**Kick-off memo: folding camera drone**

Our retailers want a small drone for first-time pilots who film family outings and carry it in a day bag. We will build a folding camera quadcopter with lit legs, 200,000 a year.

What it must do:

- Folded, with its battery in: within 170 x 130 x 100 mm. Ready to fly, propellers turning: within 310 mm square. It opens and folds by hand.
- Take-off mass under 250 g, for the lightest legal class in most of our markets. It lifts only its own camera.
- 12 minutes of hover per charge, at 28 W from a 3.7 V supply.
- The user swaps the battery outdoors without tools and cannot connect it the wrong way round.
- Charging from a 5 V, 1 A USB supply, and only while the battery is between 0 and 45 °C.
- The camera's view moves from straight ahead to straight down on command.
- It holds its place indoors, and notices obstacles ahead, behind and on both sides.
- At dusk the pilot can tell its front from its rear.
- It obeys our 2.4 GHz handset at 100 m, and sends live video to a phone by Wi-Fi.
- Dry weather only. 50 flying hours.
- Beginners land badly: it should survive touching down at 1 m/s, one leg first.
- Factory cost: US$30 at most, packed.

We are a toy and consumer electronics maker. Within a day's drive we have suppliers for machining, sheet metal, die casting, cut composite plate, plastics moulding and forming, rubber, springs, printing, circuit boards, motors, batteries and cable sets. We do final assembly and testing ourselves.

## Design

**What 12 minutes costs**

1. *Power.* I design for 160 g, which is 0.39 N per rotor in hover. A 121 mm disc has 0.0115 m², so the ideal power is 0.39^1.5 / √(2 x 1.2 x 0.0115) = 1.5 W per rotor, or 6 W in all. The 28 W allowance therefore accepts 21 % efficiency from battery to air, which is realistic for small rotors and live video. With 100 mm discs the power rises by about 121/100, to 34 W, and the flight falls to 10 minutes.

2. *Cell.* 28 W for 0.2 h is 5.6 Wh. One 12 x 25 x 57 mm lithium polymer cell of 1,600 mAh holds 5.9 Wh and weighs 33 g.

**Fitting 121 mm rotors into a bag**

3. *Folding arms.* The motors stand on a 160 x 144 mm pattern, which leaves 23 mm between the nearest discs. Fixed arms would make the craft 190 mm wide over the motor pods, against 130 allowed. So four 39 mm arms turn on fixed shoulders, with pivots 91 mm apart across and 108 mm along. Front arms fold back and rear arms fold forward, by 120°.

4. *Why 39 mm.* Folded pods meet in the middle of the 108 mm. Each pod has a radius of 14.7 mm, and 0.7 mm remains between them. Longer arms would have to fold in two layers. One layer, from leg cup to blade screw, is 35 mm high and ends at 67 mm, so a second would end at 102 mm, over the limit.

5. *Folding blades.* Folded motors stand 30 mm apart, so rigid propellers would collide or stick out sideways. Each blade swings on its own post, and spinning straightens it.

**Arms that stay open**

6. *Pivot.* The arm's eye turns on a 6 mm post of the lower shell. The top shell holds it down with 0.2 mm of end play, and a screw through the post ties both shells together there.

7. *Detent.* A motor twists its arm with at most 8.5 mN m. The detent is set at about 0.1 N m, which a hand overcomes with 0.1/0.039 = 2.6 N at the pod. Separate springs and balls would add pieces at four corners. The cost aim decides for a 12.5 mm spring finger moulded into each shoulder, which drops into notches under the eye. Each notch presses the arm against its stop.

8. *Landing.* At 1 m/s the craft brings 0.5 x 0.16 x 1² = 0.08 J. Polypropylene legs with 0.7 mm walls are there to flex and spare the arm. The arm is an ABS channel, 11 x 6 mm with its cover, whose teeth key into the cover and close it to a box. One leg mould serves all four corners: green in front, red behind.

**Rotors**

9. *Motors.* Brushed motors are cheaper, but their brushes wear, and 50 hours are asked. I buy 1503 brushless outrunners, each on two ball bearings. Peak duty is 0.0085 N m at 9,600 rpm, or 8.5 W at the shaft and 4.3 A x 3.7 V = 15.9 W at the leads, from a 16 W motor. Torque and thrust both follow speed squared, so 8.5 against 5 mN m in hover gives 1.7 times the weight at 160 g, 1.5 at 184 g. Two rotors turn each way, to cancel their torque.

**A camera that looks down**

10. *Drive.* A stabilised gimbal would break the cost aim, so a 1.7 g servo tilts the camera. On the tilt axis its 16 mm length would stand outside the barrel, so it lies 19 mm behind. A single gear pair of this ratio would need a wheel of 11.8 mm radius in a 9 mm barrel. An idler solves that: 16, 17 and 26 teeth of module 0.5.

11. *Torque and travel.* The camera's 90° takes 146° of the servo's 180°. The camera's weight (under 8 g, about 10 mm out) and a friction ring need some 3 mN m. The servo gives 12 x 26/16 = 19.5 mN m before losses. Moulded stops end the travel both ways.

**Battery and boards**

12. *Battery.* A top hatch would have to share the deck with the main board and the sensor head. The pack slides into a tunnel from the tail instead, and 9 mm stays outside as a grip. Corner keys stop an upside-down pack more than 5 mm short of the contacts. The charge board inside has a 0.54 A charger, and a thermistor on the cell.

13. *Sensing.* A small head on top has infrared lamps facing four ways and one receiver. It snaps into the top shell over an off-centre tower, and plugs in there. A camera in the belly watches the floor to hold position.

14. *Wiring.* The main board lies over the tunnel, with the 31 mm wire antenna for the handset link clear above it. Each arm carries three motor wires and two light wires round its pivot. Folding winds on 11 mm, which a loose bend in the hull supplies. The four signal plugs have 2, 3, 4 and 5 ways, so each fills only its own socket.

**Making it**

At 200,000 a year, composite plate would be cut piece by piece, so every structural piece is injection moulded.

- ABS: shells, arms, covers, camera and battery case, with walls near 1 mm, draft, and rounded inside corners.
- Nylon: blades and hubs, because it fills 0.6 mm blade edges.
- Acetal: wheel and pinion, running against a nylon idler.
- Polycarbonate: nose lens and the head's light guide.
- FR-4: the boards, 0.8 mm thick.
- Bought: motors, servo, cameras, cell, connectors and 64 screws, mostly thread-forming.

**Putting it together**

1. Screw the motors into the arms; fit covers, light strips and legs.
2. Press the wheel on the camera's open front half, then close the camera.
3. Lay camera, idler and servo in the belly cover, ahead of the video board, close them with the bracket, and screw this unit under the lower shell.
4. Fit the main board and nose lights, seat the arms, and plug in the leads.
5. Screw on the top shell from below with eight screws.
6. Add hubs, blades and head; slide in the battery.

For service, blades come off with one screw each, and the same eight screws open the hull.

**Check against the brief**

- Folded size: met, 153 x 117 x 91 mm of 170 x 130 x 100 mm.
- Open size: met, 282 x 266 mm, within 310 mm square.
- Folding by hand: no tools needed; the detent's force is to be tested, and its loss by creep worked out, as the notch keeps the finger bent by up to 0.65 mm.
- Mass: met at the 160 g design figure. A rough tally of pieces comes nearer 184 g, still under 250 g; to be weighed.
- 12 minutes at 28 W: missed at the tallied mass, and still to be tested. 5.9 Wh / 28 W gives 12.7 minutes with the cell drained completely, so there is little reserve. At 184 g the power rises by 1.15^1.5 = 1.23, and the time falls to about 10 minutes, a miss. Larger rotors, a larger cell and lighter mouldings must win it back; their sizes have to be worked out together before release, within the open and folded limits.
- 3.7 V supply: met, one cell.
- Battery swap and polarity: met by latch and keys, which stop a wrong pack over 5 mm short. There is no electronic guard behind the keys.
- USB charging: met, 0.54 A of 1 A. The temperature cut-off is to be tested.
- Camera travel: met, 90°.
- Position hold, obstacle sensing, visibility at dusk, 100 m control and Wi-Fi video: to be tested.
- Dry weather: met; the vents are open, so rain is excluded.
- 50 hours: not shown. Bearings, blade hinges and latch are to be tested over 50 / 0.2 = 250 flights, and the cell's fading worked out.
- Landing at 1 m/s: missed when the foot is pushed sideways, and still to be tested. I estimate that an arm yields at about 10 N sideways on the foot, so a hard sideways landing can break one. The leg must give sideways before the arm does: 0.5 x 0.184 x 1² = 0.092 J at under 10 N takes over 9 mm of travel at a steady force, or 18 mm in a springing leg, so its shape, and that of the stiff light strip which reaches almost to its foot, have to be worked out anew before release, and it will stand less firmly. For a landing straight down on one foot, the arm's bending is not worked out yet.
- Cost: not costed against US$30; mouldings, bought parts, assembly and packing must be priced before release. The shared leg mould, moulded detents and simple servo serve it.

Two points stay open: the tilt drive has no slip clutch, so a push on the camera turns the servo; its gears must be shown to stand that, or a clutch added. The camera's corner passes about 2 mm above flat ground in mid-tilt, so grass can strike it: the software must turn it straight ahead before landing, which leaves 8 mm. 
One thing I do not accept is a stray command that starts the motors with fingers near the propellers. The handset can stop the motors, but only pulling the battery isolates them. So the power button must disable them too, by a latch still to be added to the main board: any press clears it, which opens all four motors' bridges without the processor, and only a fresh press of 2 s lets the handset start them again. The latch also starts cleared whenever a battery goes in, because fingers on its grip are close to the rear propellers. The pilot stops the motors by handset, then presses the button before touching the blades.
The changes still due before release are not in the model yet: it has the present rotors, cell, mouldings, legs and light strips, and no latch for the motors.

design.py (build123d, millimetres) builds the pieces and their assembly, and ends with product, the parts list, where each made piece names the folder of its shop programs. Its other words: bodies: what moves as one, the first standing still; joins: how the copies of a body hold; joints: a tree, each at 0 in the pose drawn; after: joints that move first; holds_by: the pair that keeps a setting, or hand, or load; stops: copies that meet at the end of a range; couples: gears, screws, belts and cables; followers: pushed along until they touch; cables: drawn only; order: each copy with the way it comes from, and how far; show: about six seconds of the product at work; comes_out: pulls right out; limbs: a latch, tab or flap that bends as part of its piece; yearly: how many are made in a year; spec: the ratings, loads, sizes and flows of such a product; drives: what moves each axis; tools: tool points with their payload; balances: it walks, flies, swims or balances. Part 1 of 3:

FILE: design.py
import functools
import math

from build123d import *


# The nose points to -y and the craft's left side to +x. Heights count from the feet.
WALL, THIN = 1.0, 0.95  # top shell, shoulders and arms; the keel's skin and the small housings
DECK = 1.1  # the top shell's deck leads the melt from the gate
CORNER, SHUT_OFF = 0.5, 3.5  # radius of the mouldings' inside corners, and lean of the edges at which steel shuts on steel
SEAM, KEEL, CHIN = 44, 22, 38.5  # joint of the shells, underside of the battery bay, underside of the nose
STEP_Y, FLOOR = -27.5, 1.3  # where the keel begins, and the flat walls of the lower shell

# Hull stations: y, half width at the seam, height of the flank, half width and height of the deck's edge, crown, half width of the keel
HULL = [(-81, 27, 49.5, 9, 49.5, 49.6, 21), (-71, 28.5, 54.6, 10, 53.8, 53.9, 22), (-61, 30, 55.8, 11, 56.6, 57, 23.5), (-51, 31, 56, 12, 58.8, 59.4, 24),
        (-41, 31, 56.2, 13.5, 60.8, 61.4, 24), (-31, 30.2, 56.6, 15, 61.8, 62.3, 23.8), (-21, 28.8, 57, 16, 62.1, 62.6, 23.2), (-11, 27, 56.5, 15.5, 61.8, 62.3, 22),
        (-1, 24.3, 54, 14, 61.1, 61.6, 20.3), (9, 23.4, 53, 13, 60.4, 60.9, 19), (19, 23.4, 52.8, 13, 59.8, 60.3, 17.6), (29, 25.5, 52.5, 13.5, 59.2, 59.7, 17),
        (39, 30.5, 52.5, 14.5, 58.5, 59.1, 17), (49, 32, 52.5, 15, 57.6, 58.3, 17), (59, 29.5, 51.5, 15, 56, 56.8, 17), (69, 25, 49, 14, 52.5, 53, 17)]
TUMBLEHOME = 2.2  # how far the flank leans in above the seam
NOSE_Y, TAIL_Y, END_DRAFT, END_RADIUS = -78, 67, 5, 8
ENDS = [(-12, NOSE_Y), (12, NOSE_Y), (26, -72), (40, -50), (40, 44), (28, 60), (16, TAIL_Y), (-16, TAIL_Y), (-28, 60), (-40, 44), (-40, -50), (-26, -72)]
CHIN_SETBACK = [7, 7, 5, 0, 0, 0, 0, 0, 0, 0, 5, 7]  # for each side of ENDS
VENTS = [[(16.2, 39), (20.2, 38.4), (19.6, 50), (15.6, 50.5)], [(16.8, 31), (22.4, 31.6), (23, 35.6), (16.8, 35.6)], [(18.2, -19.2), (25, -22.8), (25, -20.2), (18.2, -17)]]
TAIL_SLOTS = [(x, 55) for x in (-5.5, 0, 5.5)]
LENS_SILL, LENS_BROW, LENS_DEPTH, BROW_DEPTH = 45.6, 49.8, 3.5, 2.2  # heights of the nose lens, and how far it reaches back
LENS_FLUTES = [1.5 * k for k in range(1, 10)]  # along each lamp
LENS_PEGS, LENS_PLAY, LENS_CATCH = [(13.2, -72.2), (-13.2, -72.2)], 0.1, -68
KEEL_VENTS = [(x, y) for x in (-8.7, -2.9, 2.9, 8.7) for y in (8, 24.5, 41)]
CHIN_VENTS = [(s * 1, s * (19.5 if y < -44 else 12), y) for s in (-1, 1) for y in (-61.5, -56.9, -52.3, -47.7, -43.1)]  # air comes in over the camera

# Arm folds. In an arm's frame x runs from the pivot to the motor, and the arm folds toward +y.
PIVOT_X, PIVOT_Y, ARM, SWEEP, FOLD = 45.5, 54, 39, 27.5, 120
CORNERS = {"front left": (1, -1), "front right": (-1, -1), "rear left": (1, 1), "rear right": (-1, 1)}
SHOULDER = [(-21, -9.3), (3.5, -8.5), (7.9, -5), (7.9, 5), (3.5, 8.5), (-13, 10.3), (-38, 13.5)]
SHOULDER_TOP, SHOULDER_BOTTOM = 51.2, 35.5
ARM_HALF, ARM_RIM, ARM_TOP, EYE_D, ARM_PLAY = 5.5, 41, 46, 14, 0.2
POST_D, POST_TOP, POST_WEB = 6, 46.2, 44.2  # the pivots, and the four other screw posts
SHELL_POSTS = [(18, -66.5), (-18, -66.5), (21.2, 56), (-21.2, 56)]
CAM_R, DETENT_AT, NUB_R, NUB_HALF, PRELOAD = 6, 180 + SWEEP, 5, 0.35, 0.65  # detent under the eye, 0.1 N m; its preload takes up the pivot's play too
FINGER_LENGTH, FINGER_ROOT, FINGER_TIP, FINGER_TOP, OPEN_FLANK, FOLDED_FLANK = 12.5, 3, 1.3, 39.7, 55, 40
FINGER_WAIST, FLARE, FLARE_RADIUS, BACK_RADIUS, FACE_RADIUS = 2.3, 2.5, 8, 0.9, 0.6  # the finger flares from its waist into a round root
COVER_SCREWS, COVER_TEETH, SIDE_WALL = [(14, 2.3), (18.4, 2.3)], (7.5, 11.6, 16.2, 19), 1.9

# Pods and legs
POD_R, POD_LOBE, POD_TOP, COLLAR_D, COLLAR_TOP, MOTOR_SEAT = 14.7, 3.5, 47, 22.4, 55.9, 50.6
LEG_X, CUP_BOTTOM, LEG_TOP_R, FOOT_R, BANDS = ARM - 2, 32, 9.8, 5.3, 5
LEG_WALL = 0.7
LEG_SCREWS = [(ARM + 10.9, 0), (ARM - 14.3, 0)]
LEAD_HOLE, MOTOR_FLOOR = (ARM - 7, -1), 2
HALF_STRIP = [(2.5, 3), (2.5, CUP_BOTTOM + LEG_WALL), (12, CUP_BOTTOM + LEG_WALL), (12, ARM_RIM - 0.1), (9, ARM_RIM - 0.1), (9, 36.1), (3, 36.1), (3, 39.5)]
STRIP = HALF_STRIP + [(-y, z) for y, z in HALF_STRIP[::-1]]
STRIP_PADS = [(-1.2, 38), (1.2, 38)]

# Motors and propellers
BELL_D, MOTOR_HEIGHT, MOTOR_PCD, SHAFT_D, TEETH, POLES = 18.4, 11.4, 9, 1.5, 9, 12
HINGE_R, HUB_PLATE, HUB_POST, BLADE_EYE_D = 5.5, 1.2, 4.3, 5.8
PROP_ANGLE = {1: 65.5, -1: 122}  # anticlockwise and clockwise propellers
# Blade stations: span from the hinge, leading edge, trailing edge, height of mid-chord over the bell, pitch, thickness
BLADE = [(1.9, 1.9, -1.9, 2.9, 8, 1.9), (5, 4, -4.8, 3.2, 16, 1.5), (10, 5.9, -7.7, 3.2, 18.5, 1.2), (16, 6.6, -9.5, 3, 18, 1.05), (23, 6.4, -10, 2.7, 16.5, 0.95), (30, 5.7, -9.6, 2.4, 15, 0.9),
         (37, 4.7, -8.7, 2.1, 13.5, 0.85), (44, 3.6, -7.6, 1.8, 12, 0.8), (50, 2.5, -6.6, 1.6, 11, 0.8), (53, 1.6, -6, 1.5, 10.5, 0.8), (55, -1, -5.3, 1.3, 10, 0.8)]
BLADE_SWING = [-117, 137]  # until the blade meets the hub, or the other blade's screw
BLADE_LAND, CAMBER = 0.6, 0.045  # blunt edges, in nylon because polycarbonate does not fill so thin

# Camera and its tilt gears
TILT_Y, TILT_Z, TILT = -52.5, KEEL, 90
BARREL_R, BARREL_HALF, CAP_IN, CAP_OUT, TRUNNION_D = 9, 18.2, 18.6, 26.5, 4.4
FACE_HALF, FACE_HIGH, FACE_DEPTH = 12.5, 14, 15
LENSES, LENS_D, PILOT_LAMP = [(5.8, -7.2), (5.8, 7.4)], 9.4, (-8, -7.3)  # a sensor stands behind the lower lens only
CAMERA_SCREWS, DOWN_STOP = [(-3.5, -11.3), (-3.5, 11.3)], (2, 7)
MODULE, WHEEL_TEETH, IDLER_TEETH, PINION_TEETH, GEAR_X, GEAR_WIDTH = 0.5, 26, 17, 16, 19.9, 2.8
JOURNAL, VESTIGE = 1.4, 0.6  # the idler's outer journal, and the room beyond it for the gate's vestige
IDLER_Y = TILT_Y + MODULE * (WHEEL_TEETH + IDLER_TEETH) / 2 + 0.05
PINION_Y = IDLER_Y + MODULE * (IDLER_TEETH + PINION_TEETH) / 2 + 0.05
SERVO_THICK, SERVO_WIDE, SERVO_LENGTH, SERVO_BOSS, CRADLES = 6.2, 13.5, 16, 1.3, (5.4, 11.6)
TRUNNION_FLAT, PRESS, RING_X, RING_GROOVE, RING_SEAT = 1.5, 0.06, -21.6, 3.05, 4.7  # the ring drags with 2 N mm
BOX_FRONT, BOX_BACK, CHEEK_X, BELLY, BELLY_END = TILT_Y + FACE_HIGH + 0.35, STEP_Y - 0.1, 25.7, 13.3, 6.2
BRACKET_SCREWS, BELLY_SCREWS = [(15.9, -40.1), (-15.9, -40.1)], [(18.4, -22), (-18.4, -22)]
WELL_FRONT = -36.8
WELLS = [(-12, 4.6, WELL_FRONT, -31.8), (7, 11.2, WELL_FRONT, -29.5)]  # ways for air, and for the servo's and the video board's leads with their plugs, up to the main board
BRACKET_PLATE = 1.2  # the plate that is screwed to the hull

# Obstacle head and power button
HEAD_Y, HEAD_SEAT, HEAD_COLLAR_D, HEAD_DECK, HEAD_BOTTOM, HEAD_TOP = -23, 60.8, 30, 67.6, 69.8, 88.4
HEAD_HALF, HEAD_LONG, PORT_Z, PORT_D, HEAD_BOSS = 12, 13.5, 79.3, 3.2, 0.5
HEAD_BEVEL = 1.5  # shallower at the rim, so that the cap leaves its core
GUIDE_D, KNOB_D, CHIMNEY = 3.2, 4.2, (-2.75, 2.75, -4.05, 4.05)  # the light guide, and the wall that screens it and the receiver
HEAD_SCREWS, HEADER_Y, HEADER_BODY, HEADER_POST, SOCKET_HEIGHT = [(7, -7.6), (-7, 7.6)], -2.7, 2.8, 4, 4.3  # a 2.0 mm pin header and its socket
TOWER_TOP, TOWER_CHAMFER = 67.8, 0.6
HOOK_X, HOOK_Y, HOOK_HALF, HOOK_CATCH, BARB = 8.05, 3.4, 2, HEAD_SEAT - 1.1, 0.55  # the hooks that hold the head in its seat
SEAT_WINDOWS = [[(-4.6, 2), (4.6, 2), (4.6, 12), (-4.6, 12)], [(-6, -12), (6, -12), (9, -7.4), (-9, -7.4)]]  # they lighten the seat, under the collar
EMITTERS = [(0, 4.25), (90, 6.45), (180, 4.25), (270, 6.45)]  # bearing, and radius of the legs
BUTTON_Y, BUTTON_D, BUTTON_TOP, BUTTON_GUIDE, BUTTON_TRAVEL, PLUNGER_D, SWITCH_HEIGHT = 8, 7, 61, 57.5, 0.25, 3.5, 14  # behind the head
BUTTON_FOOT = BUTTON_GUIDE - 1
BUTTON_PLAY, CRUSH_D, CRUSH_LENGTH, CRUSH_RIBS = 0.2, 0.6, 1.5, 3  # the button's bore clears the plunger, and small ribs grip it

# Battery
CELL, CELL_Y, TERRACE, TAPE, SWELL = (25, 57, 12), 11.5, 3, 0.3, 1  # the terrace is the pouch's flat sealed end
BAY_Y, BAY_HALF, BAY_FLOOR, BAY_DRAFT, MOUTH_CHAMFER = -20, 14.1, 24.05, 0.55, 0.5
PACK_AT, PACK_LENGTH, PACK_HALF, PACK_SIDE, PACK_HEIGHT = (0, BAY_Y + 0.1, BAY_FLOOR + 0.05), 95, 13.9, 1.05, WALL + TAPE + CELL[2] + SWELL + THIN
BAY_ROOF = BAY_FLOOR + PACK_HEIGHT + 0.25
KEY_X, KEY_HEIGHT, KEY_LENGTH = 12, 2.2, 11.5  # in the tunnel's lower corners; a pack that is upside down butts on them 5.6 mm before the blades
RAIL_X, RAIL_Y, GRIP_RIBS = 12.8, (62, 70, 85), (87.5, 90.5, 93.5)  # the rails ramp up, then follow the tunnel's draft
BULKHEAD = CELL_Y + CELL[1] + 0.4
LATCH_ROOT, LATCH_CATCH, LATCH_HALF, LATCH_THICK, LATCH_STOP = BULKHEAD + WALL, 82.8, 9, 1.4, 5  # lets go at 5 N under the pad
BARB_HALF, BARB_BITE, BARB_RAMP = 3.5, 1.2, 20
CONTACT_X, CONTACT_Z, THERMISTOR_Y = 2.5, 30.8, 63

# Boards
MAIN_BOARD, MAIN_Z, BOARD_THICK = (-16.5, 16.5, -33.5, 43.5), 45, 0.8
MAIN_SCREWS = [(x, y) for x in (-13.4, 13.4) for y in (-6.6, 22.4)]
MAIN_RESTS = [(x, y) for x in (-14, 14) for y in (-30.5, 41.8)] + [(0, -29.4), (0, BUTTON_Y)]
ROOF_WINDOWS = [(-18, -8.9), (-4.3, 6.7), (9.3, 20.1), (24.7, 40.3), (43.3, 60)]  # between the bars that carry the main board
ARM_SOCKET_X, ARM_SOCKET_Y, ARM_WAYS, ARM_PLUG_END, PLUG_Y = 11.9, {-1: -18.2, 1: 34}, (-5, -3, -1, 3, 5), 5.4, -23.5
SIGNAL_Y, SIGNAL_SOCKETS = -30.6, {"video": (11.9, 5), "tilt": (3.5, 3), "nose": (-4, 2), "head": (-11.4, 4)}  # no two have the same number of ways
ANTENNA_PAD = (0, 25.5)
VIDEO_BOARD, VIDEO_Z, VIDEO_SCREWS = (-13.8, 13.8, -26.6, 4.4), 17.8, [(11, -4), (-11, -4)]
FLOW_Y, RIBBON_X, VIDEO_PADS = -14, -6, [(x, -24.6) for x in (5, 6.5, 8, 9.5)]
INFRARED_BOARD, INFRARED_Z = (-9.8, 9.8, -11.3, 11.3), 70.8
NOSE_BOARD, NOSE_BOARD_Y, NOSE_PADS, NOSE_PILLAR_X = (-14.5, 14.5, 45.5, 52), -64, [(-1.2, 49), (1.2, 49)], 5
PROTECTION_BOARD, PROTECTION_Z = (-12.6, 12.6, 1.2, 13.2), 3.6
CELL_PADS, SOCKET_PINS = [(-7.5, 9), (7.5, 9)], [(s * CONTACT_X, 3.6) for s in (1, -1)]
CHARGE_BOARD, CHARGE_Z, CHARGE_PEGS, PEG_HOLE = (-13, 13, 80.4, 93.8), 6, [(-11.5, 91.6), (11.5, 91.6)], 1.6
CHARGE_LEADS = [((x, 2.8), (x, 82)) for x in (9.4, 7.8)]  # plus and minus, on the protection board and on the charge board
THERMISTOR_PADS = [(x, 82) for x in (-0.8, 0.8)]

# Thread-forming screws: pilot hole, clearance hole, counterbore
PILOT, CLEAR, SINK = {1.7: 1.35, 1.4: 1.1}, {1.7: 1.9, 1.4: 1.6}, {1.7: 3.6, 1.4: 3.1}


def lean(height, angle=1.0):
    """How far a drafted wall moves over a height."""
    return abs(height) * math.tan(math.radians(angle))


def polar(radius, angle, centre=(0, 0)):
    return centre[0] + radius * math.cos(math.radians(angle)), centre[1] + radius * math.sin(math.radians(angle))


def rect(x0, x1, y0, y1):
    (x0, x1), (y0, y1) = sorted((x0, x1)), sorted((y0, y1))
    return [(x0, y0), (x1, y0), (x1, y1), (x0, y1)]


def flipped(points):
    return [(-x, y) for x, y in points[::-1]]


def inset(points, by):
    """An anticlockwise outline moved inward, by one size or by one for each side."""
    by = by if isinstance(by, list) else [by] * len(points)
    moved = []
    for k, (x, y) in enumerate(points):
        u, v = (Vector(x, y) - Vector(points[k - 1])).normalized(), (Vector(points[(k + 1) % len(points)]) - Vector(x, y)).normalized()
        turn, p, q = u.cross(v).Z, by[k - 1], by[k]
        moved.append((x - u.Y * p, y + u.X * p) if abs(turn) < 1e-6 else (x + (p * v.X - q * u.X) / turn, y + (p * v.Y - q * u.Y) / turn))
    return moved


def stack(points, levels, radius=0.0, plane=Plane.XY):
    """A drafted solid on an outline. Levels are (height, inset); radius rounds the corners."""
    with BuildPart() as body:
        for z, by in levels:
            with BuildSketch(plane.offset(z)) as level:
                Polygon(*inset(points, by), align=None)
                if radius:
                    fillet(level.vertices(), max(radius - (min(by) if isinstance(by, list) else by), 0.3))
        loft(ruled=True)
    return body.part


def rib(points, root, tip, angle=0.6, radius=0.0, plane=Plane.XY):
    """A rib or pocket with this outline at its tip, wider toward its root."""
    return stack(points, sorted([(root, -lean(tip - root, angle)), (tip, 0)]), radius, plane)


def slab(points, z0, z1, radius=0.0, plane=Plane.XY):
    with BuildPart() as body:
        with BuildSketch(plane.offset(z0)) as outline:
            Polygon(*points, align=None)
            if radius:
                fillet(outline.vertices(), radius)
        extrude(amount=z1 - z0, dir=plane.z_dir)
    return body.part


def turned(profile, at=(0, 0, 0), axis=(0, 0, 1)):
    """A solid of revolution from (radius, height) corners."""
    with BuildPart() as body:
        with BuildSketch(Plane.XZ):
            Polygon(*profile, align=None)
        revolve(axis=Axis.Z)
    return Plane(Vector(at), z_dir=axis).location * body.part


def rod(levels, at=(0, 0, 0), axis=(0, 0, 1)):
    """A full round solid from (diameter, height) steps."""
    return turned([(0, levels[0][1]), *[(d / 2, z) for d, z in levels], (0, levels[-1][1])], at, axis)


def boss(d, root, tip, at=(0, 0, 0), axis=(0, 0, 1), angle=0.6):
    """A round boss or core pin of diameter d at its tip, wider toward its root."""
    return rod([(d + 2 * lean(tip - root, angle), root), (d, tip)], at, axis)


def pin(d, z0, z1, at=(0, 0, 0), axis=(0, 0, 1)):
    return rod([(d, z0), (d, z1)], at, axis)


def edges_at(shape, *heights):
    return [edge for z in heights for edge in shape.edges() if all(abs(edge.position_at(t).Z - z) < 0.001 for t in (0, 0.3, 0.6, 1))]


def eased(room, *heights, radius=CORNER):
    """A room with its corners rounded at these heights."""
    with BuildPart() as body:
        add(room)
        fillet(edges_at(body, *heights), radius)
    return body.part


def rooted(feature, floor, way=1):
    """A rib or boss that stands (1) or hangs (-1) on a flat wall, with its root rounded."""
    box = feature.bounding_box()
    with BuildPart() as body:
        add(slab(rect(box.min.X - 1, box.max.X + 1, box.min.Y - 1, box.max.Y + 1), *sorted((floor, floor - way * 0.3))))
        rim = body.edges()
        add(feature)
        fillet([edge for edge in edges_at(body, floor) if edge not in rim], CORNER)
    return body.part


def pilot(size, mouth, floor, at, axis=(0, 0, 1)):
    """The pilot hole of a thread-forming screw, with its lead-in."""
    way = math.copysign(0.3, floor - mouth)
    return rod([(PILOT[size] + 0.5, mouth - way), (PILOT[size] + 0.5, mouth), (PILOT[size], mouth + way), (PILOT[size] - 2 * lean(floor - mouth - way, 0.55), floor)], at, axis)


def counterbore(size, mouth, seat, through, at):
    """The way for a screw from below, up to the web that its head bears on."""
    return rod([(SINK[size] + 2 * lean(seat - mouth, 0.55), mouth), (SINK[size], seat), (CLEAR[size], seat), (CLEAR[size], through)], at)


def pivot(sx, sy):
    """The frame of the open arm at that corner."""
    return Location((sx * PIVOT_X, sy * PIVOT_Y, 0), (0, 0, sx * sy * SWEEP + (0 if sx > 0 else 180)))


def hand(sx, sy):
    """1 where the arm folds and the rotor turns anticlockwise, else -1."""
    return -sx * sy


def at_pivots(*shapes):
    return [pivot(*c) * (s if hand(*c) > 0 else s.mirror(Plane.XZ)) for s in shapes for c in CORNERS.values()]


PIVOTS = [(sx * PIVOT_X, sy * PIVOT_Y) for sx, sy in CORNERS.values()]
X_WAY, Y_WAY = (1, 0, 0), (0, 1, 0)


# ---- Hull

def hull(rows, shares, wall):
    """A smooth body along y. A row is y and the corners of half a section, from the seam to the centre line."""
    sections = []
    for k, (y, corners) in enumerate(rows):
        (y0, before), (y1, after) = rows[max(k - 1, 0)], rows[min(k + 1, len(rows) - 1)]
        walls = []
        for i in range(len(corners) - 1):
            way = (Vector(corners[i + 1]) - Vector(corners[i])).normalized()
            slope = max(abs((Vector(after[j]) - Vector(before[j])).cross(way).Z) for j in (i, i + 1)) / (y1 - y0)
            walls.append(wall * math.hypot(1, slope))
        half = [Vector(p) for p in inset(corners + flipped(corners[:-1]), walls + walls[::-1] + [0])[:len(corners)]]
        poles = [half[0]]
        for a, b, parts in zip(half, half[1:], shares):
            poles += [a + (b - a) * t for t in parts] + [b]
        poles = [(p.X, y, p.Y) for p in poles] + [(-p.X, y, p.Y) for p in poles[-2::-1]]
        curve = Edge.make_bspline(poles, [0] * 3 + list(range(len(poles) - 2)) + [len(poles) - 3] * 3, 3)
        sections.append(Wire([curve, Edge.make_line(poles[-1], poles[0])]))
    return Solid.make_loft(sections)


@functools.cache
def back_loft(wall=0.0):
    drop = wall * (DECK / WALL - 1)
    rows = [(y, [(w + TUMBLEHOME * 3 / (flank - SEAM), SEAM - 3), (w - TUMBLEHOME, flank), (deck, edge - drop), (0, crown - drop)]) for y, w, flank, deck, edge, crown, _ in HULL]
    return hull(rows, [(0.35, 0.75), (0.22, 0.85), (0.2,)], wall)


def end_walls(wall, foot=SEAM - 2):
    """Nose and tail of the top shell, seen from above."""
    return stack(ENDS, [(foot, wall - lean(SEAM - foot, END_DRAFT)), (70, wall + lean(70 - SEAM, END_DRAFT))], END_RADIUS)


def upper_shoulder(wall=0.0):
    foot, crease, top = SEAM - 2 * bool(wall), 48 - 0.3 * wall, SHOULDER_TOP - wall
    shoulder = stack(SHOULDER, [(foot, wall - lean(SEAM - foot, 5)), (crease, wall + 0.35), (top, 2.4 + 0.55 * wall)], 4 * bool(wall))
    return eased(shoulder, crease, top, radius=2 * CORNER) if wall else shoulder


def lower_shoulder(wall=0.0):
    floor, top = SHOULDER_BOTTOM + wall, SEAM + 3 + wall
    shoulder = stack(SHOULDER, [(floor, wall + lean(SEAM - floor, 4)), (top, wall - lean(top - SEAM, 4))], 3.5)
    return eased(shoulder, floor) if wall else shoulder


@functools.cache
def back_body(wall=0.0):
    """The top shell's outside, or the room that lies this far inside it."""
    foot = SEAM - 2 * bool(wall)
    with BuildPart() as body:
        add(back_loft(wall))
        add(end_walls(wall, foot), mode=Mode.INTERSECT)
        add(at_pivots(upper_shoulder(wall)))
    return body.part


@functools.cache
def keel_body(wall=0.0):
    """The lower shell's outside, or the room that lies this far inside it; both reach above the seam."""
    rim = lambda w: 0.45 * (1 - wall) if w < 26 else 0.45  # the rim is thicker at the waist
    rows = [(y, [(w + rim(w), SEAM + 5), (w - 0.9, 34), (keel, KEEL), (0, KEEL)]) for y, w, *_, keel in HULL]
    top, flat = SEAM + 3 + wall, wall * FLOOR / WALL
    chin = [(15, 1), (CHIN - 1 + 0.7 * wall, 1.2), (SEAM - 0.8 + 0.55 * wall, 0), (top, 0)]
    with BuildPart() as body:
        add(hull(rows, [(0.35, 0.75), (0.25, 0.88), (0.08, 0.3)], -wall * THIN / WALL))
        add(stack(ENDS, [(z, [wall + (SEAM - z) * lean(1, END_DRAFT) + share * s for s in CHIN_SETBACK]) for z, share in chin], END_RADIUS), mode=Mode.INTERSECT)
        step = stack(rect(-50, 50, -95, STEP_Y + flat), [(KEEL - 4, -lean(4)), (CHIN + flat, lean(CHIN - KEEL))])
        add(rooted(step, KEEL + flat) if wall else eased(step, CHIN) - at_pivots(rooted(lower_shoulder(), CHIN, -1)), mode=Mode.SUBTRACT)
        if wall:
            add(slab(rect(-50, 50, STEP_Y, 90), KEEL, KEEL + flat), mode=Mode.SUBTRACT)
            fillet([edge for edge in body.edges() if abs(edge.center().Y - STEP_Y - flat) < 1 and edge.bounding_box().size.Z > 10], CORNER)
        add(at_pivots(lower_shoulder(wall)))
    return body.part


def arm_slot(side):
    """What the arm sweeps out of a shoulder; the slot's ends are the stops."""
    gap = ARM_HALF + 0.03
    folded = polar(gap, FOLD + 90)
    outline = [(0, -gap), (6.6, -gap), (7.6, -7.2), (20, -7.2), (20, 24), polar(24, FOLD, folded), folded]
    floor = ARM_TOP + ARM_PLAY if side > 0 else ARM_RIM - WALL - ARM_PLAY
    return rib(outline, SEAM - 6 * side, floor)


def arm_stops(side):
    """The blocks in a shoulder against which the open and the folded arm stand."""
    blocks = [(4.9, -5.5), (2.9, -6.9), (2.2, -10), (9, -10), (9, -5.5)], [(-10.6, 8.4), (-12, 11.5), (-15.2, 11.5), (-12.7, 7.3)]
    return [rib(block, SEAM + 9 * side, SEAM - 2 * side) for block in blocks]


EYE = [(11, -84), (31, -83), (23.6, -68), (11, -68)]


def nose_band(play, flare):
    """Two lamps and the brow between them. Flare is 1 for the notch in the shell and -1 for the lens, whose draft runs the other way."""
    top = 56
    spread = lambda z: play + (lean(top - z, 0.6) if flare > 0 else lean(z - LENS_SILL, 0.6) + lean(top - LENS_SILL, 0.6))
    behind = lambda depth: stack(ENDS, [(z, depth - spread(z)) for z in (LENS_SILL - 0.01, top + 0.01)], END_RADIUS)
    with BuildPart() as band:
        add([stack(side, [(z, spread(z)) for z in (LENS_SILL + play / 2, top)]) for side in (EYE, flipped(EYE))])
        add(behind(LENS_DEPTH), mode=Mode.SUBTRACT)
        add(rib(rect(-14, 14, -83, -69), top, LENS_BROW + play / 2) - behind(BROW_DEPTH))
    return band.part


def lens_arch():
    """The room under the lens's brow, in which the shell's nose panel stands."""
    return rib(rect(-EYE[0][0] - 0.3, EYE[0][0] + 0.3, -86, -66), LENS_SILL - 1, LENS_BROW + LENS_PLAY, SHUT_OFF)


def tower(half_x=5.3, half_y=2.9):
    return rect(-half_x, half_x, HEADER_Y - half_y, HEADER_Y + half_y)


def top_openings():
    """Everything that the cavity forms through the top shell's wall."""
    vents = [v for side in VENTS for v in (side, flipped(side))] + [rect(x - 1.2, x + 1.2, y - 1.5, y + 1.5) for x, y in TAIL_SLOTS]
    return [nose_band(0, 1), *[rib(v, 66, 50, 1, 0.8) for v in vents], boss(BUTTON_D + 0.4, 66, BUTTON_GUIDE + 0.5, (0, BUTTON_Y))]


def make_top_shell():
    head = Pos(0, HEAD_Y)
    with BuildPart() as room:
        add(back_body(WALL))
        add(head * boss(HEAD_COLLAR_D + 2.4, 66, HOOK_CATCH, angle=20), mode=Mode.SUBTRACT)
        add(boss(BUTTON_D + 2.5, 66, BUTTON_GUIDE, (0, BUTTON_Y)), mode=Mode.SUBTRACT)
        # Screw bosses, whose ends enter the posts of the lower shell
        add([boss(3.7, 62, POST_TOP - 0.9, at) for at in SHELL_POSTS], mode=Mode.SUBTRACT)
        add(at_pivots(*arm_stops(1)), mode=Mode.SUBTRACT)
        add(at_pivots(arm_slot(1)))
        # The pivots' bosses with the ribs that hold down the arms' eyes, and ribs for the lens and the nose light board; the lens's barbs catch behind theirs
        spigot = rod([(3.3, POST_TOP - 0.9), (3.7, POST_TOP - 0.5), (3.7 + 2 * lean(52 - POST_TOP, 0.6), 52)])  # it leads in, and seats on the post's web
        cross = spigot + [Rot(0, 0, a) * rib(rect(-5.6, 5.6, -0.5, 0.5), 52, POST_TOP) for a in (45, 135)]
        add(at_pivots(rooted(cross, SHOULDER_TOP - WALL, -1)), mode=Mode.SUBTRACT)
        add([rib(rect(x - 0.6, x + 0.6, y - 0.3, LENS_CATCH), 58, LENS_SILL + 1.5) for x, y in LENS_PEGS], mode=Mode.SUBTRACT)
        add([rib(rect(x - 0.65, x + 0.65, NOSE_BOARD_Y - 2.5, NOSE_BOARD_Y + 1.5), 58, NOSE_BOARD[3] + 0.1) for x in (-NOSE_PILLAR_X, NOSE_PILLAR_X)], mode=Mode.SUBTRACT)
    with BuildPart() as shell:
        add(back_body())
        add(room.part, mode=Mode.SUBTRACT)
        add(top_openings(), mode=Mode.SUBTRACT)
        add(rod([(BUTTON_D + 1.6, BUTTON_GUIDE - 0.1), (BUTTON_D + 0.4, BUTTON_GUIDE + 0.5)], (0, BUTTON_Y)), mode=Mode.SUBTRACT)
        # Seat of the head, with slots for its hooks, and the off-centre tower that keys it and holds its socket
        add(head * boss(HEAD_COLLAR_D + 0.1, 66, HEAD_SEAT, angle=2), mode=Mode.SUBTRACT)
        add([head * slab(rect(s * (HOOK_X - 1.8), s * (HOOK_X + 0.05), HOOK_Y - HOOK_HALF - 0.25, HOOK_Y + HOOK_HALF + 0.25), HOOK_CATCH - 1, HEAD_SEAT + 1) for s in (-1, 1)], mode=Mode.SUBTRACT)
        add([head * slab(window, HOOK_CATCH - 1, HEAD_SEAT + 1, 1.5) for window in SEAT_WINDOWS], mode=Mode.SUBTRACT)
        add(head * stack(tower(), [(HEAD_SEAT - 0.5, -lean(TOWER_TOP - HEAD_SEAT, 0.6)), (TOWER_TOP - TOWER_CHAMFER, 0), (TOWER_TOP, TOWER_CHAMFER)], 1))
        add(head * rib(tower(4.18, 1.18), TOWER_TOP + 1, TOWER_TOP - SOCKET_HEIGHT, 0.55), mode=Mode.SUBTRACT)
        # The way by which the lead's plug, 5.0 x 2.8, goes down through the tower
        add(head * stack(tower(3.4, 1.55), [(HEAD_SEAT - 3, -0.05), (HEAD_SEAT - WALL / 2, 0), (TOWER_TOP + 1, -0.08)]), mode=Mode.SUBTRACT)
        pivot_pilots = [pilot(1.7, POST_TOP - 0.9, SHOULDER_TOP - 1.2, at) for at in PIVOTS]
        add(pivot_pilots + [pilot(1.7, POST_TOP - 0.9, 53.7 if y < 0 else 52.8, (x, y)) for x, y in SHELL_POSTS], mode=Mode.SUBTRACT)
    return shell.part


def battery_tunnel(beyond=3):
    """The battery's way, drafted toward the tail and chamfered at its mouth; a side core forms it, and the keys at its far end."""
    section, grown = rect(-BAY_HALF, BAY_HALF, BAY_FLOOR, BAY_ROOF), lean(TAIL_Y - 1 - BAY_Y, BAY_DRAFT)
    mouth = [(-MOUTH_CHAMFER - 0.3, -0.1), (0, MOUTH_CHAMFER), (beyond, MOUTH_CHAMFER + lean(beyond, BAY_DRAFT))]
    rings = [Wire.make_polygon([(x, TAIL_Y - lean(SEAM - z, END_DRAFT) + y, z) for x, z in inset(section, -grown - by)]) for y, by in mouth]
    with BuildPart() as tunnel:
        add(rib(section, -TAIL_Y, -BAY_Y, BAY_DRAFT, CORNER, Plane.XZ))
        add(Solid.make_loft(rings, ruled=True))
        for s in (-1, 1):
            add(rib(rect(s * (KEY_X + 0.12), s * 17, BAY_FLOOR - 2, BAY_FLOOR + KEY_HEIGHT - 0.15), 1 - BAY_Y, -BAY_Y - KEY_LENGTH, BAY_DRAFT, plane=Plane.XZ), mode=Mode.SUBTRACT)
    return tunnel.part


def detent_window():
    """The slit in a shoulder's floor that frees the detent finger, a tapered leaf spring. Its round ends are the finger's root."""
    face, side, waist = -CAM_R - 0.2, 0.15 - NUB_R, FINGER_LENGTH - FLARE
    back, front, end = face - FINGER_ROOT, face + 0.25, -flank(-face, NUB_R, FOLDED_FLANK)
    back_end = [(back, FINGER_LENGTH), (back - 2 * BACK_RADIUS - 0.1, FINGER_LENGTH)]
    face_end = [(front + 2 * FACE_RADIUS + 0.1, FINGER_LENGTH - 0.25), (front, FINGER_LENGTH - 0.25)]
    flares = [(face, waist), (face - FINGER_WAIST, waist)]
    tip = [(face, flank(-face, NUB_R, OPEN_FLANK)), (-NUB_R, NUB_HALF), (-NUB_R, -NUB_HALF), (face, end), (face - FINGER_TIP, end), (face - FINGER_TIP, 1)]
    with BuildPart() as window:
        with BuildSketch(Plane.XY.offset(SHOULDER_BOTTOM)) as slit:
            Polygon((back - 1.1, -2.9), (1 - NUB_R, -2.9), (1 - NUB_R, 1.2), (side, 2.5), *face_end, flares[0], *tip, flares[1], *back_end, align=None)
            for corners, radius in ((back_end, BACK_RADIUS), (face_end, FACE_RADIUS), (flares, FLARE_RADIUS)):
                fillet([slit.vertices().sort_by_distance((*at, 0))[0] for at in corners], radius)
        extrude(amount=ARM_RIM - WALL - SHOULDER_BOTTOM, taper=-0.6)
    return Rot(0, 0, SWEEP) * window.part


def flank(r, tip_r, angle):
    """Half the width at radius r of a nub or notch whose tip lies at tip_r."""
    return NUB_HALF + (r - tip_r) / lean(1, angle)


def detent_finger():
    """The pad out of which the slit cuts the finger, with a lead-in for the nub, and the buttress that stiffens its root."""
    face, root = -CAM_R - 0.2, FINGER_LENGTH + 5
    back = face - FINGER_ROOT
    outline = [(back, -2.4), (0.07 - NUB_R, -2.4), (0.07 - NUB_R, root), (back, root), (back, FINGER_LENGTH + 0.5), (back - BACK_RADIUS, FINGER_LENGTH + 0.5)]
    slope = [(back + 1, SHOULDER_BOTTOM), (back + 1, FINGER_TOP), (back - 1, FINGER_TOP), (back - 7, SHOULDER_BOTTOM)]
    with BuildPart() as finger:
        add(rib(outline, SHOULDER_BOTTOM - 0.5, FINGER_TOP))
        add(slab([(0.1 - NUB_R, FINGER_TOP - 1), (0.1 - NUB_R, FINGER_TOP + 0.1), (-NUB_R - 0.8, FINGER_TOP + 0.1)], -3, 3, plane=Plane.XZ), mode=Mode.SUBTRACT)
        add(rib(rect(back - 8, back + 1, FINGER_LENGTH - 0.1, FINGER_LENGTH + 1), SHOULDER_BOTTOM, FINGER_TOP) & slab(slope, -root, 0, plane=Plane.XZ))
    return Rot(0, 0, SWEEP) * finger.part


def keel_openings():
    """Everything that the cavity forms from below: screw ways, vents, the air way over the video board, the latch's window."""
    catch = PACK_AT[1] + LATCH_CATCH + 0.25
    return [*[counterbore(1.7, 20 if y > 0 and abs(x) < 30 else 34, POST_WEB, POST_TOP - 0.9, (x, y)) for x, y in PIVOTS + SHELL_POSTS],
            *[pilot(1.7, KEEL, KEEL + 5, at) for at in BELLY_SCREWS],
            *[rib(rect(x - 2.2, x + 2.2, y, y + 14.5), KEEL - 1, BAY_FLOOR + 1, 1, 1.5) for x, y in KEEL_VENTS],
            rib(rect(-11.5, 11.5, BAY_Y + 0.1, BELLY_END - 1.5), KEEL - 1, BAY_FLOOR + 1, 1, 2),
            rib(rect(-BARB_HALF - 0.5, BARB_HALF + 0.5, catch - 5.2, catch), KEEL - 1, BAY_FLOOR + 1)]


def make_lower_shell():
    wall_x, end, deck = BAY_HALF + FLOOR, TAIL_Y + 3, BAY_ROOF + FLOOR
    bay = [(-wall_x, BAY_Y - FLOOR), (wall_x, BAY_Y - FLOOR), (wall_x + lean(end - BAY_Y, BAY_DRAFT), end), (-wall_x - lean(end - BAY_Y, BAY_DRAFT), end)]
    on_chin = lambda feature: rooted(feature, CHIN + FLOOR)
    with BuildPart() as room:
        add(keel_body(WALL))
        add(at_pivots(*arm_stops(-1)), mode=Mode.SUBTRACT)
        add(slab(rect(-70, 70, -95, 85), SEAM, 60))
        add(at_pivots(arm_slot(-1)))
        post = rod([(POST_D - 0.12 + 2 * lean(POST_TOP - 20, 0.55), 20), (POST_D - 0.12, POST_TOP - 0.3), (POST_D - 0.6, POST_TOP)])
        add(at_pivots(rooted(post, SHOULDER_BOTTOM + WALL)) + [Pos(at) * (on_chin(post) if at[1] < STEP_Y else post) for at in SHELL_POSTS], mode=Mode.SUBTRACT)
        add(rooted(rib(bay, KEEL, deck + 1), KEEL + FLOOR) & slab([(BAY_Y - 2, KEEL), (end + 1, KEEL), (end + 1, deck + lean(end - BAY_Y, BAY_DRAFT)), (BAY_Y - 2, deck)], -20, 20, plane=Plane.YZ), mode=Mode.SUBTRACT)
        # The lintel over the tunnel's mouth, behind the gate
        add(rib(rect(-wall_x - 0.5, wall_x + 0.5, TAIL_Y - FLOOR - 0.3, end), deck, SEAM), mode=Mode.SUBTRACT)
        add(at_pivots(detent_finger()), mode=Mode.SUBTRACT)
        add(at_pivots(detent_window()))
        belly_bosses = [rooted(boss(3.6, KEEL, KEEL + 6, at), KEEL + FLOOR) for at in BELLY_SCREWS]
        add(belly_bosses + [boss(3.5, BAY_ROOF, MAIN_Z, at) for at in MAIN_SCREWS], mode=Mode.SUBTRACT)
        rest = boss(2, CHIN, MAIN_Z)
        add([Pos(at) * (on_chin(rest) if at[1] < STEP_Y else rest) for at in MAIN_RESTS], mode=Mode.SUBTRACT)
        # Ribs that take the battery's push on its plug
        plug_ribs = [rib(rect(x - 0.65, x + 0.65, STEP_Y, PLUG_Y - 2.45), KEEL, CHIN + FLOOR) for x in (-4, 4)]
        lens_pegs = [rod([(3, CHIN), (2.8, LENS_SILL), (1.6, LENS_SILL), (1.55, LENS_SILL + 0.8), (0.8, LENS_SILL + 1.4)], at) for at in LENS_PEGS]
        add(plug_ribs + lens_pegs, mode=Mode.SUBTRACT)
        add([on_chin(rib(rect(x - 0.65, x + 0.65, NOSE_BOARD_Y - 2.3, NOSE_BOARD_Y + 1.5), CHIN, NOSE_BOARD[2] + 1.4)) for x in (-NOSE_PILLAR_X, NOSE_PILLAR_X)], mode=Mode.SUBTRACT)
    with BuildPart() as shell:
        add(keel_body())
        add(room.part, mode=Mode.SUBTRACT)
        add(battery_tunnel(), mode=Mode.SUBTRACT)
        # Lattice of the tunnel's roof, and the notch for the battery's blades
        sill = lambda y: BAY_FLOOR + KEY_HEIGHT + (1.4 if y < BAY_Y + KEY_LENGTH else 0)
        add([rib(rect(s * 1.5, s * (wall_x + lean(y1 - BAY_Y, BAY_DRAFT) + 0.4), y0, y1), deck + 2, sill(y0), 1, 0.4) for s in (-1, 1) for y0, y1 in ROOF_WINDOWS], mode=Mode.SUBTRACT)
        add(rib(rect(-11, 11, BAY_Y - 3, BAY_Y + 7.5), deck + 2, CONTACT_Z - 3), mode=Mode.SUBTRACT)
        add(keel_openings(), mode=Mode.SUBTRACT)
        # The four inner posts locate the top shell; the pivots' recesses leave room for the shells' shrinkage
        recesses = [boss(d, POST_TOP + 1, POST_TOP - 0.9, at) for d, posts in ((3.85, SHELL_POSTS), (4.15, PIVOTS)) for at in posts]
        pilots = [pilot(1.7, MAIN_Z, BAY_ROOF - 0.2, at) for at in MAIN_SCREWS]
        holes = [pin(CLEAR[1.7], CHIN - 1, CHIN + 2, at) for at in BRACKET_SCREWS]
        wells = [slab(rect(*well), CHIN - 1, CHIN + 2, 1) for well in WELLS]
        vents = [slab(rect(x0, x1, y, y + 3.2), CHIN - 1, CHIN + 2, 1) for x0, x1, y in CHIN_VENTS]
        board_slot = rib(rect(-8, 8, NOSE_BOARD_Y - BOARD_THICK - 0.1, NOSE_BOARD_Y + 0.1), NOSE_BOARD[3], NOSE_BOARD[2])
        add([*recesses, *pilots, *holes, *wells, *vents, board_slot], mode=Mode.SUBTRACT)
        # Lug on which the camera stops, looking ahead
        add(rib(rect(-3, 3, TILT_Y - 11, TILT_Y - 10), CHIN + 0.5, TILT_Z + FACE_HIGH, 2))
    return shell.part


def make_nose_lens():
    ribs = [(LENS_SILL - 0.6, -0.35), (47.2, -0.25), (47.3, 0), (48.7, 0.05), (48.8, 0.3), (50.2, 0.35), (50.3, 0.55), (58, 1.2)]
    facet = math.degrees(math.atan2(ENDS[2][1] - ENDS[1][1], ENDS[2][0] - ENDS[1][0]))
    cells = [Location((*polar(along, facet, ENDS[1]), 0), (0, 0, facet)) * rib(rect(-1.25, 1.25, -1, 1.9), 58, 50.6, 1) for along in (4.2, 7.9, 11.6)]
    flute = stack([(-1.2, -1.1), (1.2, -1.1), (0, 0.1)], [(LENS_SILL - 0.1, 0), (50.4, -0.38), (58, -0.48)])
    cells += [Location((*polar(along, facet, ENDS[1]), 0), (0, 0, facet)) * flute for along in LENS_FLUTES]
    foot, top = LENS_SILL + LENS_PLAY / 2, LENS_SILL + 1.4
    with BuildPart() as lens:
        add(nose_band(LENS_PLAY, -1))
        add(stack(ENDS, ribs, END_RADIUS), mode=Mode.INTERSECT)
        add(back_loft(), mode=Mode.INTERSECT)
        for cell in cells:
            add([cell, cell.mirror(Plane.YZ)], mode=Mode.SUBTRACT)
        # Tabs for the pegs of the lower shell; their barbs keep the lens in the top shell while that is put on
        add([slab(rect(x - 1.9, x + 1.9, y - 3, y + 2), foot, top) for x, y in LENS_PEGS])
        barb = [(-3, foot), (2.2, foot), (2.2, top - 0.3), (0.5, top + 0.5), (0.1, top + 0.5), (0.1, top), (-3, top)]
        add([slab([(LENS_CATCH + y, z) for y, z in barb], x - 1.1, x + 1.1, plane=Plane.YZ) for x, _ in LENS_PEGS])
        add([pin(1.85, LENS_SILL, LENS_SILL + 2, at) for at in LENS_PEGS] + [lens_arch()], mode=Mode.SUBTRACT)
    return lens.part


def make_power_button():
    """A cap whose crush ribs a finger presses on the switch's plunger before the top shell goes on; its flange keeps it captive."""
    r, bore, seat = BUTTON_D / 2, (PLUNGER_D + BUTTON_PLAY) / 2, MAIN_Z + BOARD_THICK + SWITCH_HEIGHT
    flange = [(bore, BUTTON_FOOT + 0.3), (bore + 0.3, BUTTON_FOOT), (r + 0.6, BUTTON_FOOT), (r + 0.6, BUTTON_GUIDE - 0.1), (r, BUTTON_GUIDE + 0.3)]
    crush_rib = rod([(CRUSH_D / 3, seat - CRUSH_LENGTH - 0.5), (CRUSH_D, seat - CRUSH_LENGTH), (CRUSH_D, seat)])
    with BuildPart() as button:
        add(turned([(0, seat), (bore, seat), *flange, (r - 0.05, BUTTON_TOP - 0.5), (r - 0.55, BUTTON_TOP), (0, BUTTON_TOP)]))
        with PolarLocations((PLUNGER_D - PRESS + CRUSH_D) / 2, CRUSH_RIBS, 90):
            add(crush_rib)
    return button.part


# ---- Arms and legs

def pod(levels):
    """The pod's egg shape, longer toward the arm, through (radius, height) levels."""
    with BuildPart() as body:
        for r, z in levels:
            with BuildSketch(Plane.XY.offset(z)):
                with BuildLine():
                    CenterArc((ARM, 0), r, -90, 180)
                    EllipticalCenterArc((ARM, 0), r + POD_LOBE, r, start_angle=90, arc_size=180)
                make_face()
        loft(ruled=True)
    return body.part


def arm_body(wall=0.0):
    """The arm's outside, or the room inside it, whose corners are round."""
    foot, roof = ARM_RIM - bool(wall), MOTOR_SEAT - wall
    with BuildPart() as body:
        if wall:
            add(eased(pod([(POD_R - wall, foot), (POD_R - wall - 0.16, POD_TOP - wall)]), POD_TOP - wall, radius=1.6 * CORNER))
        else:
            add(pod([(POD_R, foot), (POD_R - 0.15, POD_TOP - 0.5), (POD_R - 0.6, POD_TOP)]))
        add(stack(rect(-wall, ARM - 12, -ARM_HALF, ARM_HALF), [(foot, wall), (ARM_TOP - 0.5 - 0.9 * wall, wall + 0.08), (ARM_TOP - wall, wall + 0.5)]) & slab(rect(1, ARM, -9, 9), 30, 60))
        eye = rod([(EYE_D - 2 * wall, foot), (EYE_D - 2 * wall - 0.15, ARM_TOP - wall)])
        if wall:
            add(eased(eye, ARM_TOP - wall))
            add(eased(boss(COLLAR_D - 2 * wall - 0.4, POD_TOP - 3, roof, (ARM, 0), angle=1), roof))
        else:
            add(eye)
            collar = rod([(COLLAR_D, POD_TOP - 1), (COLLAR_D - 0.3, COLLAR_TOP - 1.9), (COLLAR_D - 2.1, COLLAR_TOP)], (ARM, 0))
            add(rooted(collar, POD_TOP) & pin(COLLAR_D + 4 * CORNER, POD_TOP - 1, COLLAR_TOP, (ARM, 0)))
    return body.part


def wire_window():
    """Where the leads leave the eye. They wind round its hub as the arm folds, and stay 10 degrees clear of this edge."""
    return rib([polar(3, 58), *[polar(12, a) for a in (58, 105, 150, 200, 250)], polar(3, 250)], ARM_RIM - 1, ARM_TOP - WALL, SHUT_OFF)


def motor_recess():
    return eased(boss(BELL_D + 0.7, COLLAR_TOP + 1, MOTOR_SEAT, (ARM, 0)), MOTOR_SEAT)


def cover_teeth(play=0.0):
    """The teeth on both side walls that key into the cover and close the arm to a box, or their slots."""
    inner = ARM_HALF - SIDE_WALL
    return [rib(rect(x - 0.85 - play, x + 0.85 + play, s * (inner + 0.05 - play), s * (inner + 0.95 + play)), ARM_RIM + 0.1, ARM_RIM - WALL, 1) for x in COVER_TEETH for s in (-1, 1)]

@functools.cache
def make_arm():
    with BuildPart() as room:
        add(arm_body(WALL))
        add(wire_window())
        # Hub with its web, thick side walls that run on into the pod, screw bosses and the ribs over the light strip
        add(rooted(boss(POST_D + 2.1, ARM_TOP, ARM_RIM - 2), ARM_TOP - WALL, -1), mode=Mode.SUBTRACT)
        add(Rot(0, 0, 46) * rib(rect(3.5, 6.5, -0.8, 0.8), ARM_TOP, ARM_RIM - 2), mode=Mode.SUBTRACT)
        inner, neck, collar = ARM_HALF - SIDE_WALL, ARM - POD_R, ARM - COLLAR_D / 2 + 1.3
        side = rib([(4.9, inner), (collar, inner), (collar, inner + 0.9), (neck, inner + 1.1), (neck - 1.2, ARM_HALF + 1), (4, ARM_HALF), (4, 4.6)], POD_TOP, ARM_RIM - 2)
        side += [rooted(side, top - WALL, -1) & slab(rect(0, end, 0, 9), 0, 60) for top, end in ((POD_TOP, collar - 0.2), (ARM_TOP, neck - POD_LOBE + 1))]
        add([side, side.mirror(Plane.XZ)], mode=Mode.SUBTRACT)
        for at in COVER_SCREWS:
            add(rooted(boss(2.9, MOTOR_SEAT, ARM_RIM - 2, at), ARM_TOP - WALL, -1) & slab(rect(0, neck - POD_LOBE + 1, -9, 9), 0, 60), mode=Mode.SUBTRACT)
        # A thick cross under the motor's screws, ribbed to the collar
        for a in (45, 135):
            bars = [rib(rect(-reach, reach, -half, half), MOTOR_SEAT, MOTOR_SEAT - MOTOR_FLOOR, radius=half - 0.1) for reach, half in ((MOTOR_PCD / 2 + 2.2, 2.2), (COLLAR_D / 2, 0.45))]
            add([Location((ARM, 0), (0, 0, a)) * bar for bar in bars], mode=Mode.SUBTRACT)
        posts = [boss(2.9, MOTOR_SEAT, ARM_RIM - 2, at) for at in LEG_SCREWS] + [rib(rect(LEG_X - 2.5, LEG_X + 2.5, s * 10.6, s * 11.5), POD_TOP, ARM_RIM - 2) for s in (-1, 1)]
        for post in posts:
            add(post + (rooted(post, POD_TOP - WALL, -1) - pin(COLLAR_D - 2 * WALL - 0.2, 0, 60, (ARM, 0))), mode=Mode.SUBTRACT)
    with BuildPart() as arm:
        add(arm_body())
        add(room.part, mode=Mode.SUBTRACT)
        add([boss(2.6, ARM_RIM + 0.5, ARM_RIM - 0.6, at) for at in LEG_SCREWS])
        add(rod([(POST_D + 0.6, ARM_RIM - 0.1), (POST_D + 0.2, ARM_RIM + 0.3), (POST_D + 0.1, ARM_TOP + 0.1)]), mode=Mode.SUBTRACT)
        add(motor_recess(), mode=Mode.SUBTRACT)
        # Three lugs between the feet of the motor's base centre and clock it
        lug = stack([(3.75, -0.9), (5, -2.15), (5, 2.15), (3.75, 0.9)], [(MOTOR_SEAT - 0.1, 0), (MOTOR_SEAT + 0.6, 0.02), (MOTOR_SEAT + 1, 0.3)])
        add([Location((ARM, 0), (0, 0, a)) * lug for a in (-90, 0, 90)])
        with Locations((ARM, 0, MOTOR_SEAT)):
            Cylinder(1.7, 2 * MOTOR_FLOOR + 1, mode=Mode.SUBTRACT)
            with PolarLocations(MOTOR_PCD / 2, 4, 45):
                Cylinder(0.9, 2 * MOTOR_FLOOR + 1, mode=Mode.SUBTRACT)
        add(cover_teeth())
        add(pin(3.6, MOTOR_SEAT - 3, MOTOR_SEAT + 1, LEAD_HOLE), mode=Mode.SUBTRACT)
        add([pilot(1.4, ARM_RIM, ARM_TOP - WALL, at) for at in COVER_SCREWS], mode=Mode.SUBTRACT)
        add([pilot(1.4, ARM_RIM - 0.6, POD_TOP - WALL, at) for at in LEG_SCREWS], mode=Mode.SUBTRACT)
    return arm.part


def make_arm_mirrored():
    with BuildPart() as arm:
        add(make_arm())
        mirror(about=Plane.XZ, mode=Mode.REPLACE)
    return arm.part


def make_arm_cover():
    under, foot, end = ARM_RIM - WALL, SHOULDER_BOTTOM + WALL, ARM - POD_R - POD_LOBE - 0.1
    with BuildPart() as cover:
        with BuildSketch(Plane.XY.offset(under)):
            Circle(EYE_D / 2)
            Polygon(*rect(0, end, -ARM_HALF, ARM_HALF), align=None)
            Circle(POST_D / 2 + 0.15, mode=Mode.SUBTRACT)
            with Locations(*COVER_SCREWS):
                Circle(CLEAR[1.4] / 2, mode=Mode.SUBTRACT)
        extrude(amount=WALL)
        # Cam ring. In each notch the nub bears on one flank only, and so presses the arm against its stop
        add(turned([(CAM_R - 1.8, under), (CAM_R - 1.7, foot), (CAM_R - 0.35, foot), (CAM_R - 0.03, foot + 0.5), (CAM_R + 0.02, under)]))
        seated, out = NUB_R + PRELOAD, CAM_R + 0.45
        for a, behind, ahead in ((DETENT_AT, 0, 0.35), (DETENT_AT - FOLD, 0.35, 0)):
            notch = [*[(r, -flank(r, seated, OPEN_FLANK) - behind) for r in (seated - 0.15, out)], *[(r, flank(r, seated, FOLDED_FLANK) + ahead) for r in (out, seated - 0.15)]]
            add(Rot(0, 0, a) * rib(notch, foot - 1, under), mode=Mode.SUBTRACT)
        add(cover_teeth(0.04), mode=Mode.SUBTRACT)
    return cover.part


def make_arm_cover_mirrored():
    with BuildPart() as cover:
        add(make_arm_cover())
        mirror(about=Plane.XZ, mode=Mode.REPLACE)
    return cover.part


def leg_body(wall=0.0):
    """The cup under the pod, and the cone in its bands."""
    band, steps = CUP_BOTTOM / BANDS, [(2 * (FOOT_R - 0.8 - 0.6 * wall), wall), (2 * (FOOT_R - wall), 0.8 + 0.6 * wall)]
    for k in range(1, BANDS + 1):
        r = FOOT_R + (LEG_TOP_R - FOOT_R) * k / BANDS - wall
        steps += [(2 * r - 0.7, k * band - 0.2 + 0.9 * wall), (2 * r + 0.1, k * band + 0.9 * wall)]
    with BuildPart() as body:
        add(pod([(POD_R - 1.5 - 0.7 * wall, CUP_BOTTOM + wall), (POD_R - 0.6 - wall, CUP_BOTTOM + 1.2 + 0.4 * wall), (POD_R - wall + 0.08 * bool(wall), ARM_RIM + bool(wall))]))
        add(rod(steps + [(steps[-1][0] + 0.1, CUP_BOTTOM + 2)], (LEG_X, 0)))
    return body.part


def leg_screw_ways():
    return [counterbore(1.4, CUP_BOTTOM - 1, ARM_RIM - 0.6 - WALL, ARM_RIM - 0.6, at) for at in LEG_SCREWS]


def make_leg():
    with BuildPart() as room:
        add(leg_body(LEG_WALL))
        # Screw tubes, and the slots for the light strip's ears
        add([boss(4.8, CUP_BOTTOM, ARM_RIM + 2, at) for at in LEG_SCREWS], mode=Mode.SUBTRACT)
        add([rib(rect(LEG_X + u * 0.55, LEG_X + u * 1.55, s * 9.6, s * 15), CUP_BOTTOM, CUP_BOTTOM + 4.5) for u in (-1, 1) for s in (-1, 1)], mode=Mode.SUBTRACT)
    with BuildPart() as leg:
        add(leg_body())
        add(room.part, mode=Mode.SUBTRACT)
        add(leg_screw_ways(), mode=Mode.SUBTRACT)
        add([boss(2.75, ARM_RIM + 1, ARM_RIM - 0.6, at, angle=5) for at in LEG_SCREWS], mode=Mode.SUBTRACT)
    return leg.part


# ---- Propellers

def camber(station, y):
    """Height of a blade's mean line; beyond its edges the line runs straight on."""
    _, lead, trail, height, pitch, _ = station
    chord, u = lead - trail, (2 * y - lead - trail) / (lead - trail)
    return height + (y - (lead + trail) / 2) * lean(1, pitch) + CAMBER * chord * (1 - u * u if abs(u) < 1 else 2 - 2 * abs(u))


def make_blade():
    """The blade of an anticlockwise propeller, about its hinge; z = 0 is the top of the bell."""
    with BuildPart() as blade:
        for station in BLADE:
            span, lead, trail, _, _, thick = station
            places = ((lead, BLADE_LAND), ((lead + trail) / 2, thick), (trail, BLADE_LAND))
            upper, lower = ([(y, camber(station, y) + side * t / 2) for y, t in places] for side in (1, -1))
            with BuildSketch(Plane.YZ.offset(span)):
                with BuildLine():
                    for a, m, b in (upper, lower):
                        Bezier(a, Vector(m) * 2 - (Vector(a) + Vector(b)) / 2, b)
                    Line(upper[0], lower[0])
                    Line(upper[2], lower[2])
                make_face()
        loft()
        add(pin(BLADE_EYE_D, HUB_PLATE + 0.05, HUB_POST - 0.2))
        add(pin(3.3, 0, HUB_POST + 1), mode=Mode.SUBTRACT)
    return blade.part


def make_blade_mirrored():
    with BuildPart() as blade:
        add(make_blade())
        mirror(about=Plane.XZ, mode=Mode.REPLACE)
    return blade.part


def hub_holes():
    return [boss(1.68, -1, HUB_POST, (s * HINGE_R, 0)) for s in (-1, 1)]


def make_propeller_hub():
    with BuildPart() as hub:
        with BuildSketch():
            SlotCenterToCenter(2 * HINGE_R, BLADE_EYE_D)
            Circle(3.5)
        extrude(amount=HUB_PLATE)
        # The screws bottom on these posts, so the blades stay free
        add([rod([(3.12, HUB_PLATE), (3.05, HUB_POST - 0.15), (2.85, HUB_POST)], (s * HINGE_R, 0)) for s in (-1, 1)])
        add(hub_holes(), mode=Mode.SUBTRACT)
        add(pin(SHAFT_D + 0.05, -1, 2), mode=Mode.SUBTRACT)
    return hub.part


# ---- Camera. Its origin is on the tilt axis.

def camera_body(side, wall=0.0):
    """The front (-1) or the back (1) of the housing, or the room inside it."""
    face, past = rect(-FACE_HALF, FACE_HALF, -FACE_HIGH, FACE_HIGH), 1.5 * bool(wall)
    with BuildPart() as body:
        add(pin(2 * (BARREL_R - wall), -25, 25, axis=X_WAY))
        add(rib(rect(1.15 * wall - BARREL_HALF + 0.2, BARREL_HALF - 1.15 * wall - 0.2, -12, 12), side * past, -side * 11, 1, plane=Plane.XZ), mode=Mode.INTERSECT)
        if side < 0:
            add(stack(face, [(-past, wall), (FACE_DEPTH - 1.2 - 0.5 * wall, wall + 0.25), (FACE_DEPTH - wall, 1.2 + 0.7 * wall)], 4, Plane.XZ))
        elif not wall:
            add(slab(face, -WALL, 0, 4, Plane.XZ))
    return body.part


def lens_pockets():
    front = -FACE_DEPTH
    return [rod([(LENS_D + 0.5, front - 1), (LENS_D + 0.06, front), (LENS_D + 0.06, front + 0.7), (7.1, front + 0.7), (7.1, front + 1.8)], (x, 0, z), Y_WAY) for x, z in LENSES]


def make_camera_front():
    front, (mx, mz) = -FACE_DEPTH, LENSES[0]
    with BuildPart() as room:
        add(camera_body(-1, THIN))
        # Lens seats, screw bosses and the rib beside the camera module
        add([boss(LENS_D + 2, front, front + 1.8, (x, 0, z), Y_WAY) for x, z in LENSES], mode=Mode.SUBTRACT)
        add([boss(3.6, front, 2, (x, 0, z), Y_WAY) for x, z in CAMERA_SCREWS], mode=Mode.SUBTRACT)
        add(rib(rect(mx - 5.35, mx - 4.45, mz - 3, mz + 3), -front, -front - 7.5, plane=Plane.XZ), mode=Mode.SUBTRACT)
    with BuildPart() as half:
        add(camera_body(-1))
        add([stack(rect(-11, 11.3, z0, z1), [(FACE_DEPTH - 0.9, 0), (FACE_DEPTH + 0.5, 0.25)], 3, Plane.XZ) for z0, z1 in ((-12.7, -1.4), (1.6, 12.7))])
        add(room.part, mode=Mode.SUBTRACT)
        # Trunnions; the left one has a flat for the wheel, the right one a groove for the friction ring
        root, end = BARREL_HALF - 0.6, GEAR_X + GEAR_WIDTH
        add(rod([(TRUNNION_D, root), (TRUNNION_D, end - 0.3), (TRUNNION_D - 0.6, end)], axis=X_WAY))
        groove = [(TRUNNION_D, 0.65), (RING_GROOVE, 0.65), (RING_GROOVE, -0.65), (RING_GROOVE + 0.65, -0.65), (RING_GROOVE + 0.65, -1.1), (RING_GROOVE - 0.2, -1.6)]
        add(rod([(TRUNNION_D, -root), *[(d, RING_X + x) for d, x in groove]], axis=X_WAY))
        add([slab(rect(-BARREL_HALF - 0.05, BARREL_HALF + 0.05, 0, 9), -9, 9), slab(rect(GEAR_X, 30, TRUNNION_FLAT, 9), -9, 9)], mode=Mode.SUBTRACT)
        add(lens_pockets(), mode=Mode.SUBTRACT)
        add(stack(rect(-7.2, -0.6, 3, 11.6), [(FACE_DEPTH + 0.05, 0.05), (FACE_DEPTH + 1, -0.1)], 1.2, Plane.XZ), mode=Mode.SUBTRACT)
        add(turned([(0, front - 1), (2.6, front - 1), (2.4, front - 0.03), (1.6, front - 0.03), (1, front - 0.4), (0, front - 0.55)], (PILOT_LAMP[0], 0, PILOT_LAMP[1]), Y_WAY), mode=Mode.SUBTRACT)
        add([pilot(1.4, 0, -7, (x, 0, z), Y_WAY) for x, z in CAMERA_SCREWS], mode=Mode.SUBTRACT)
    return half.part
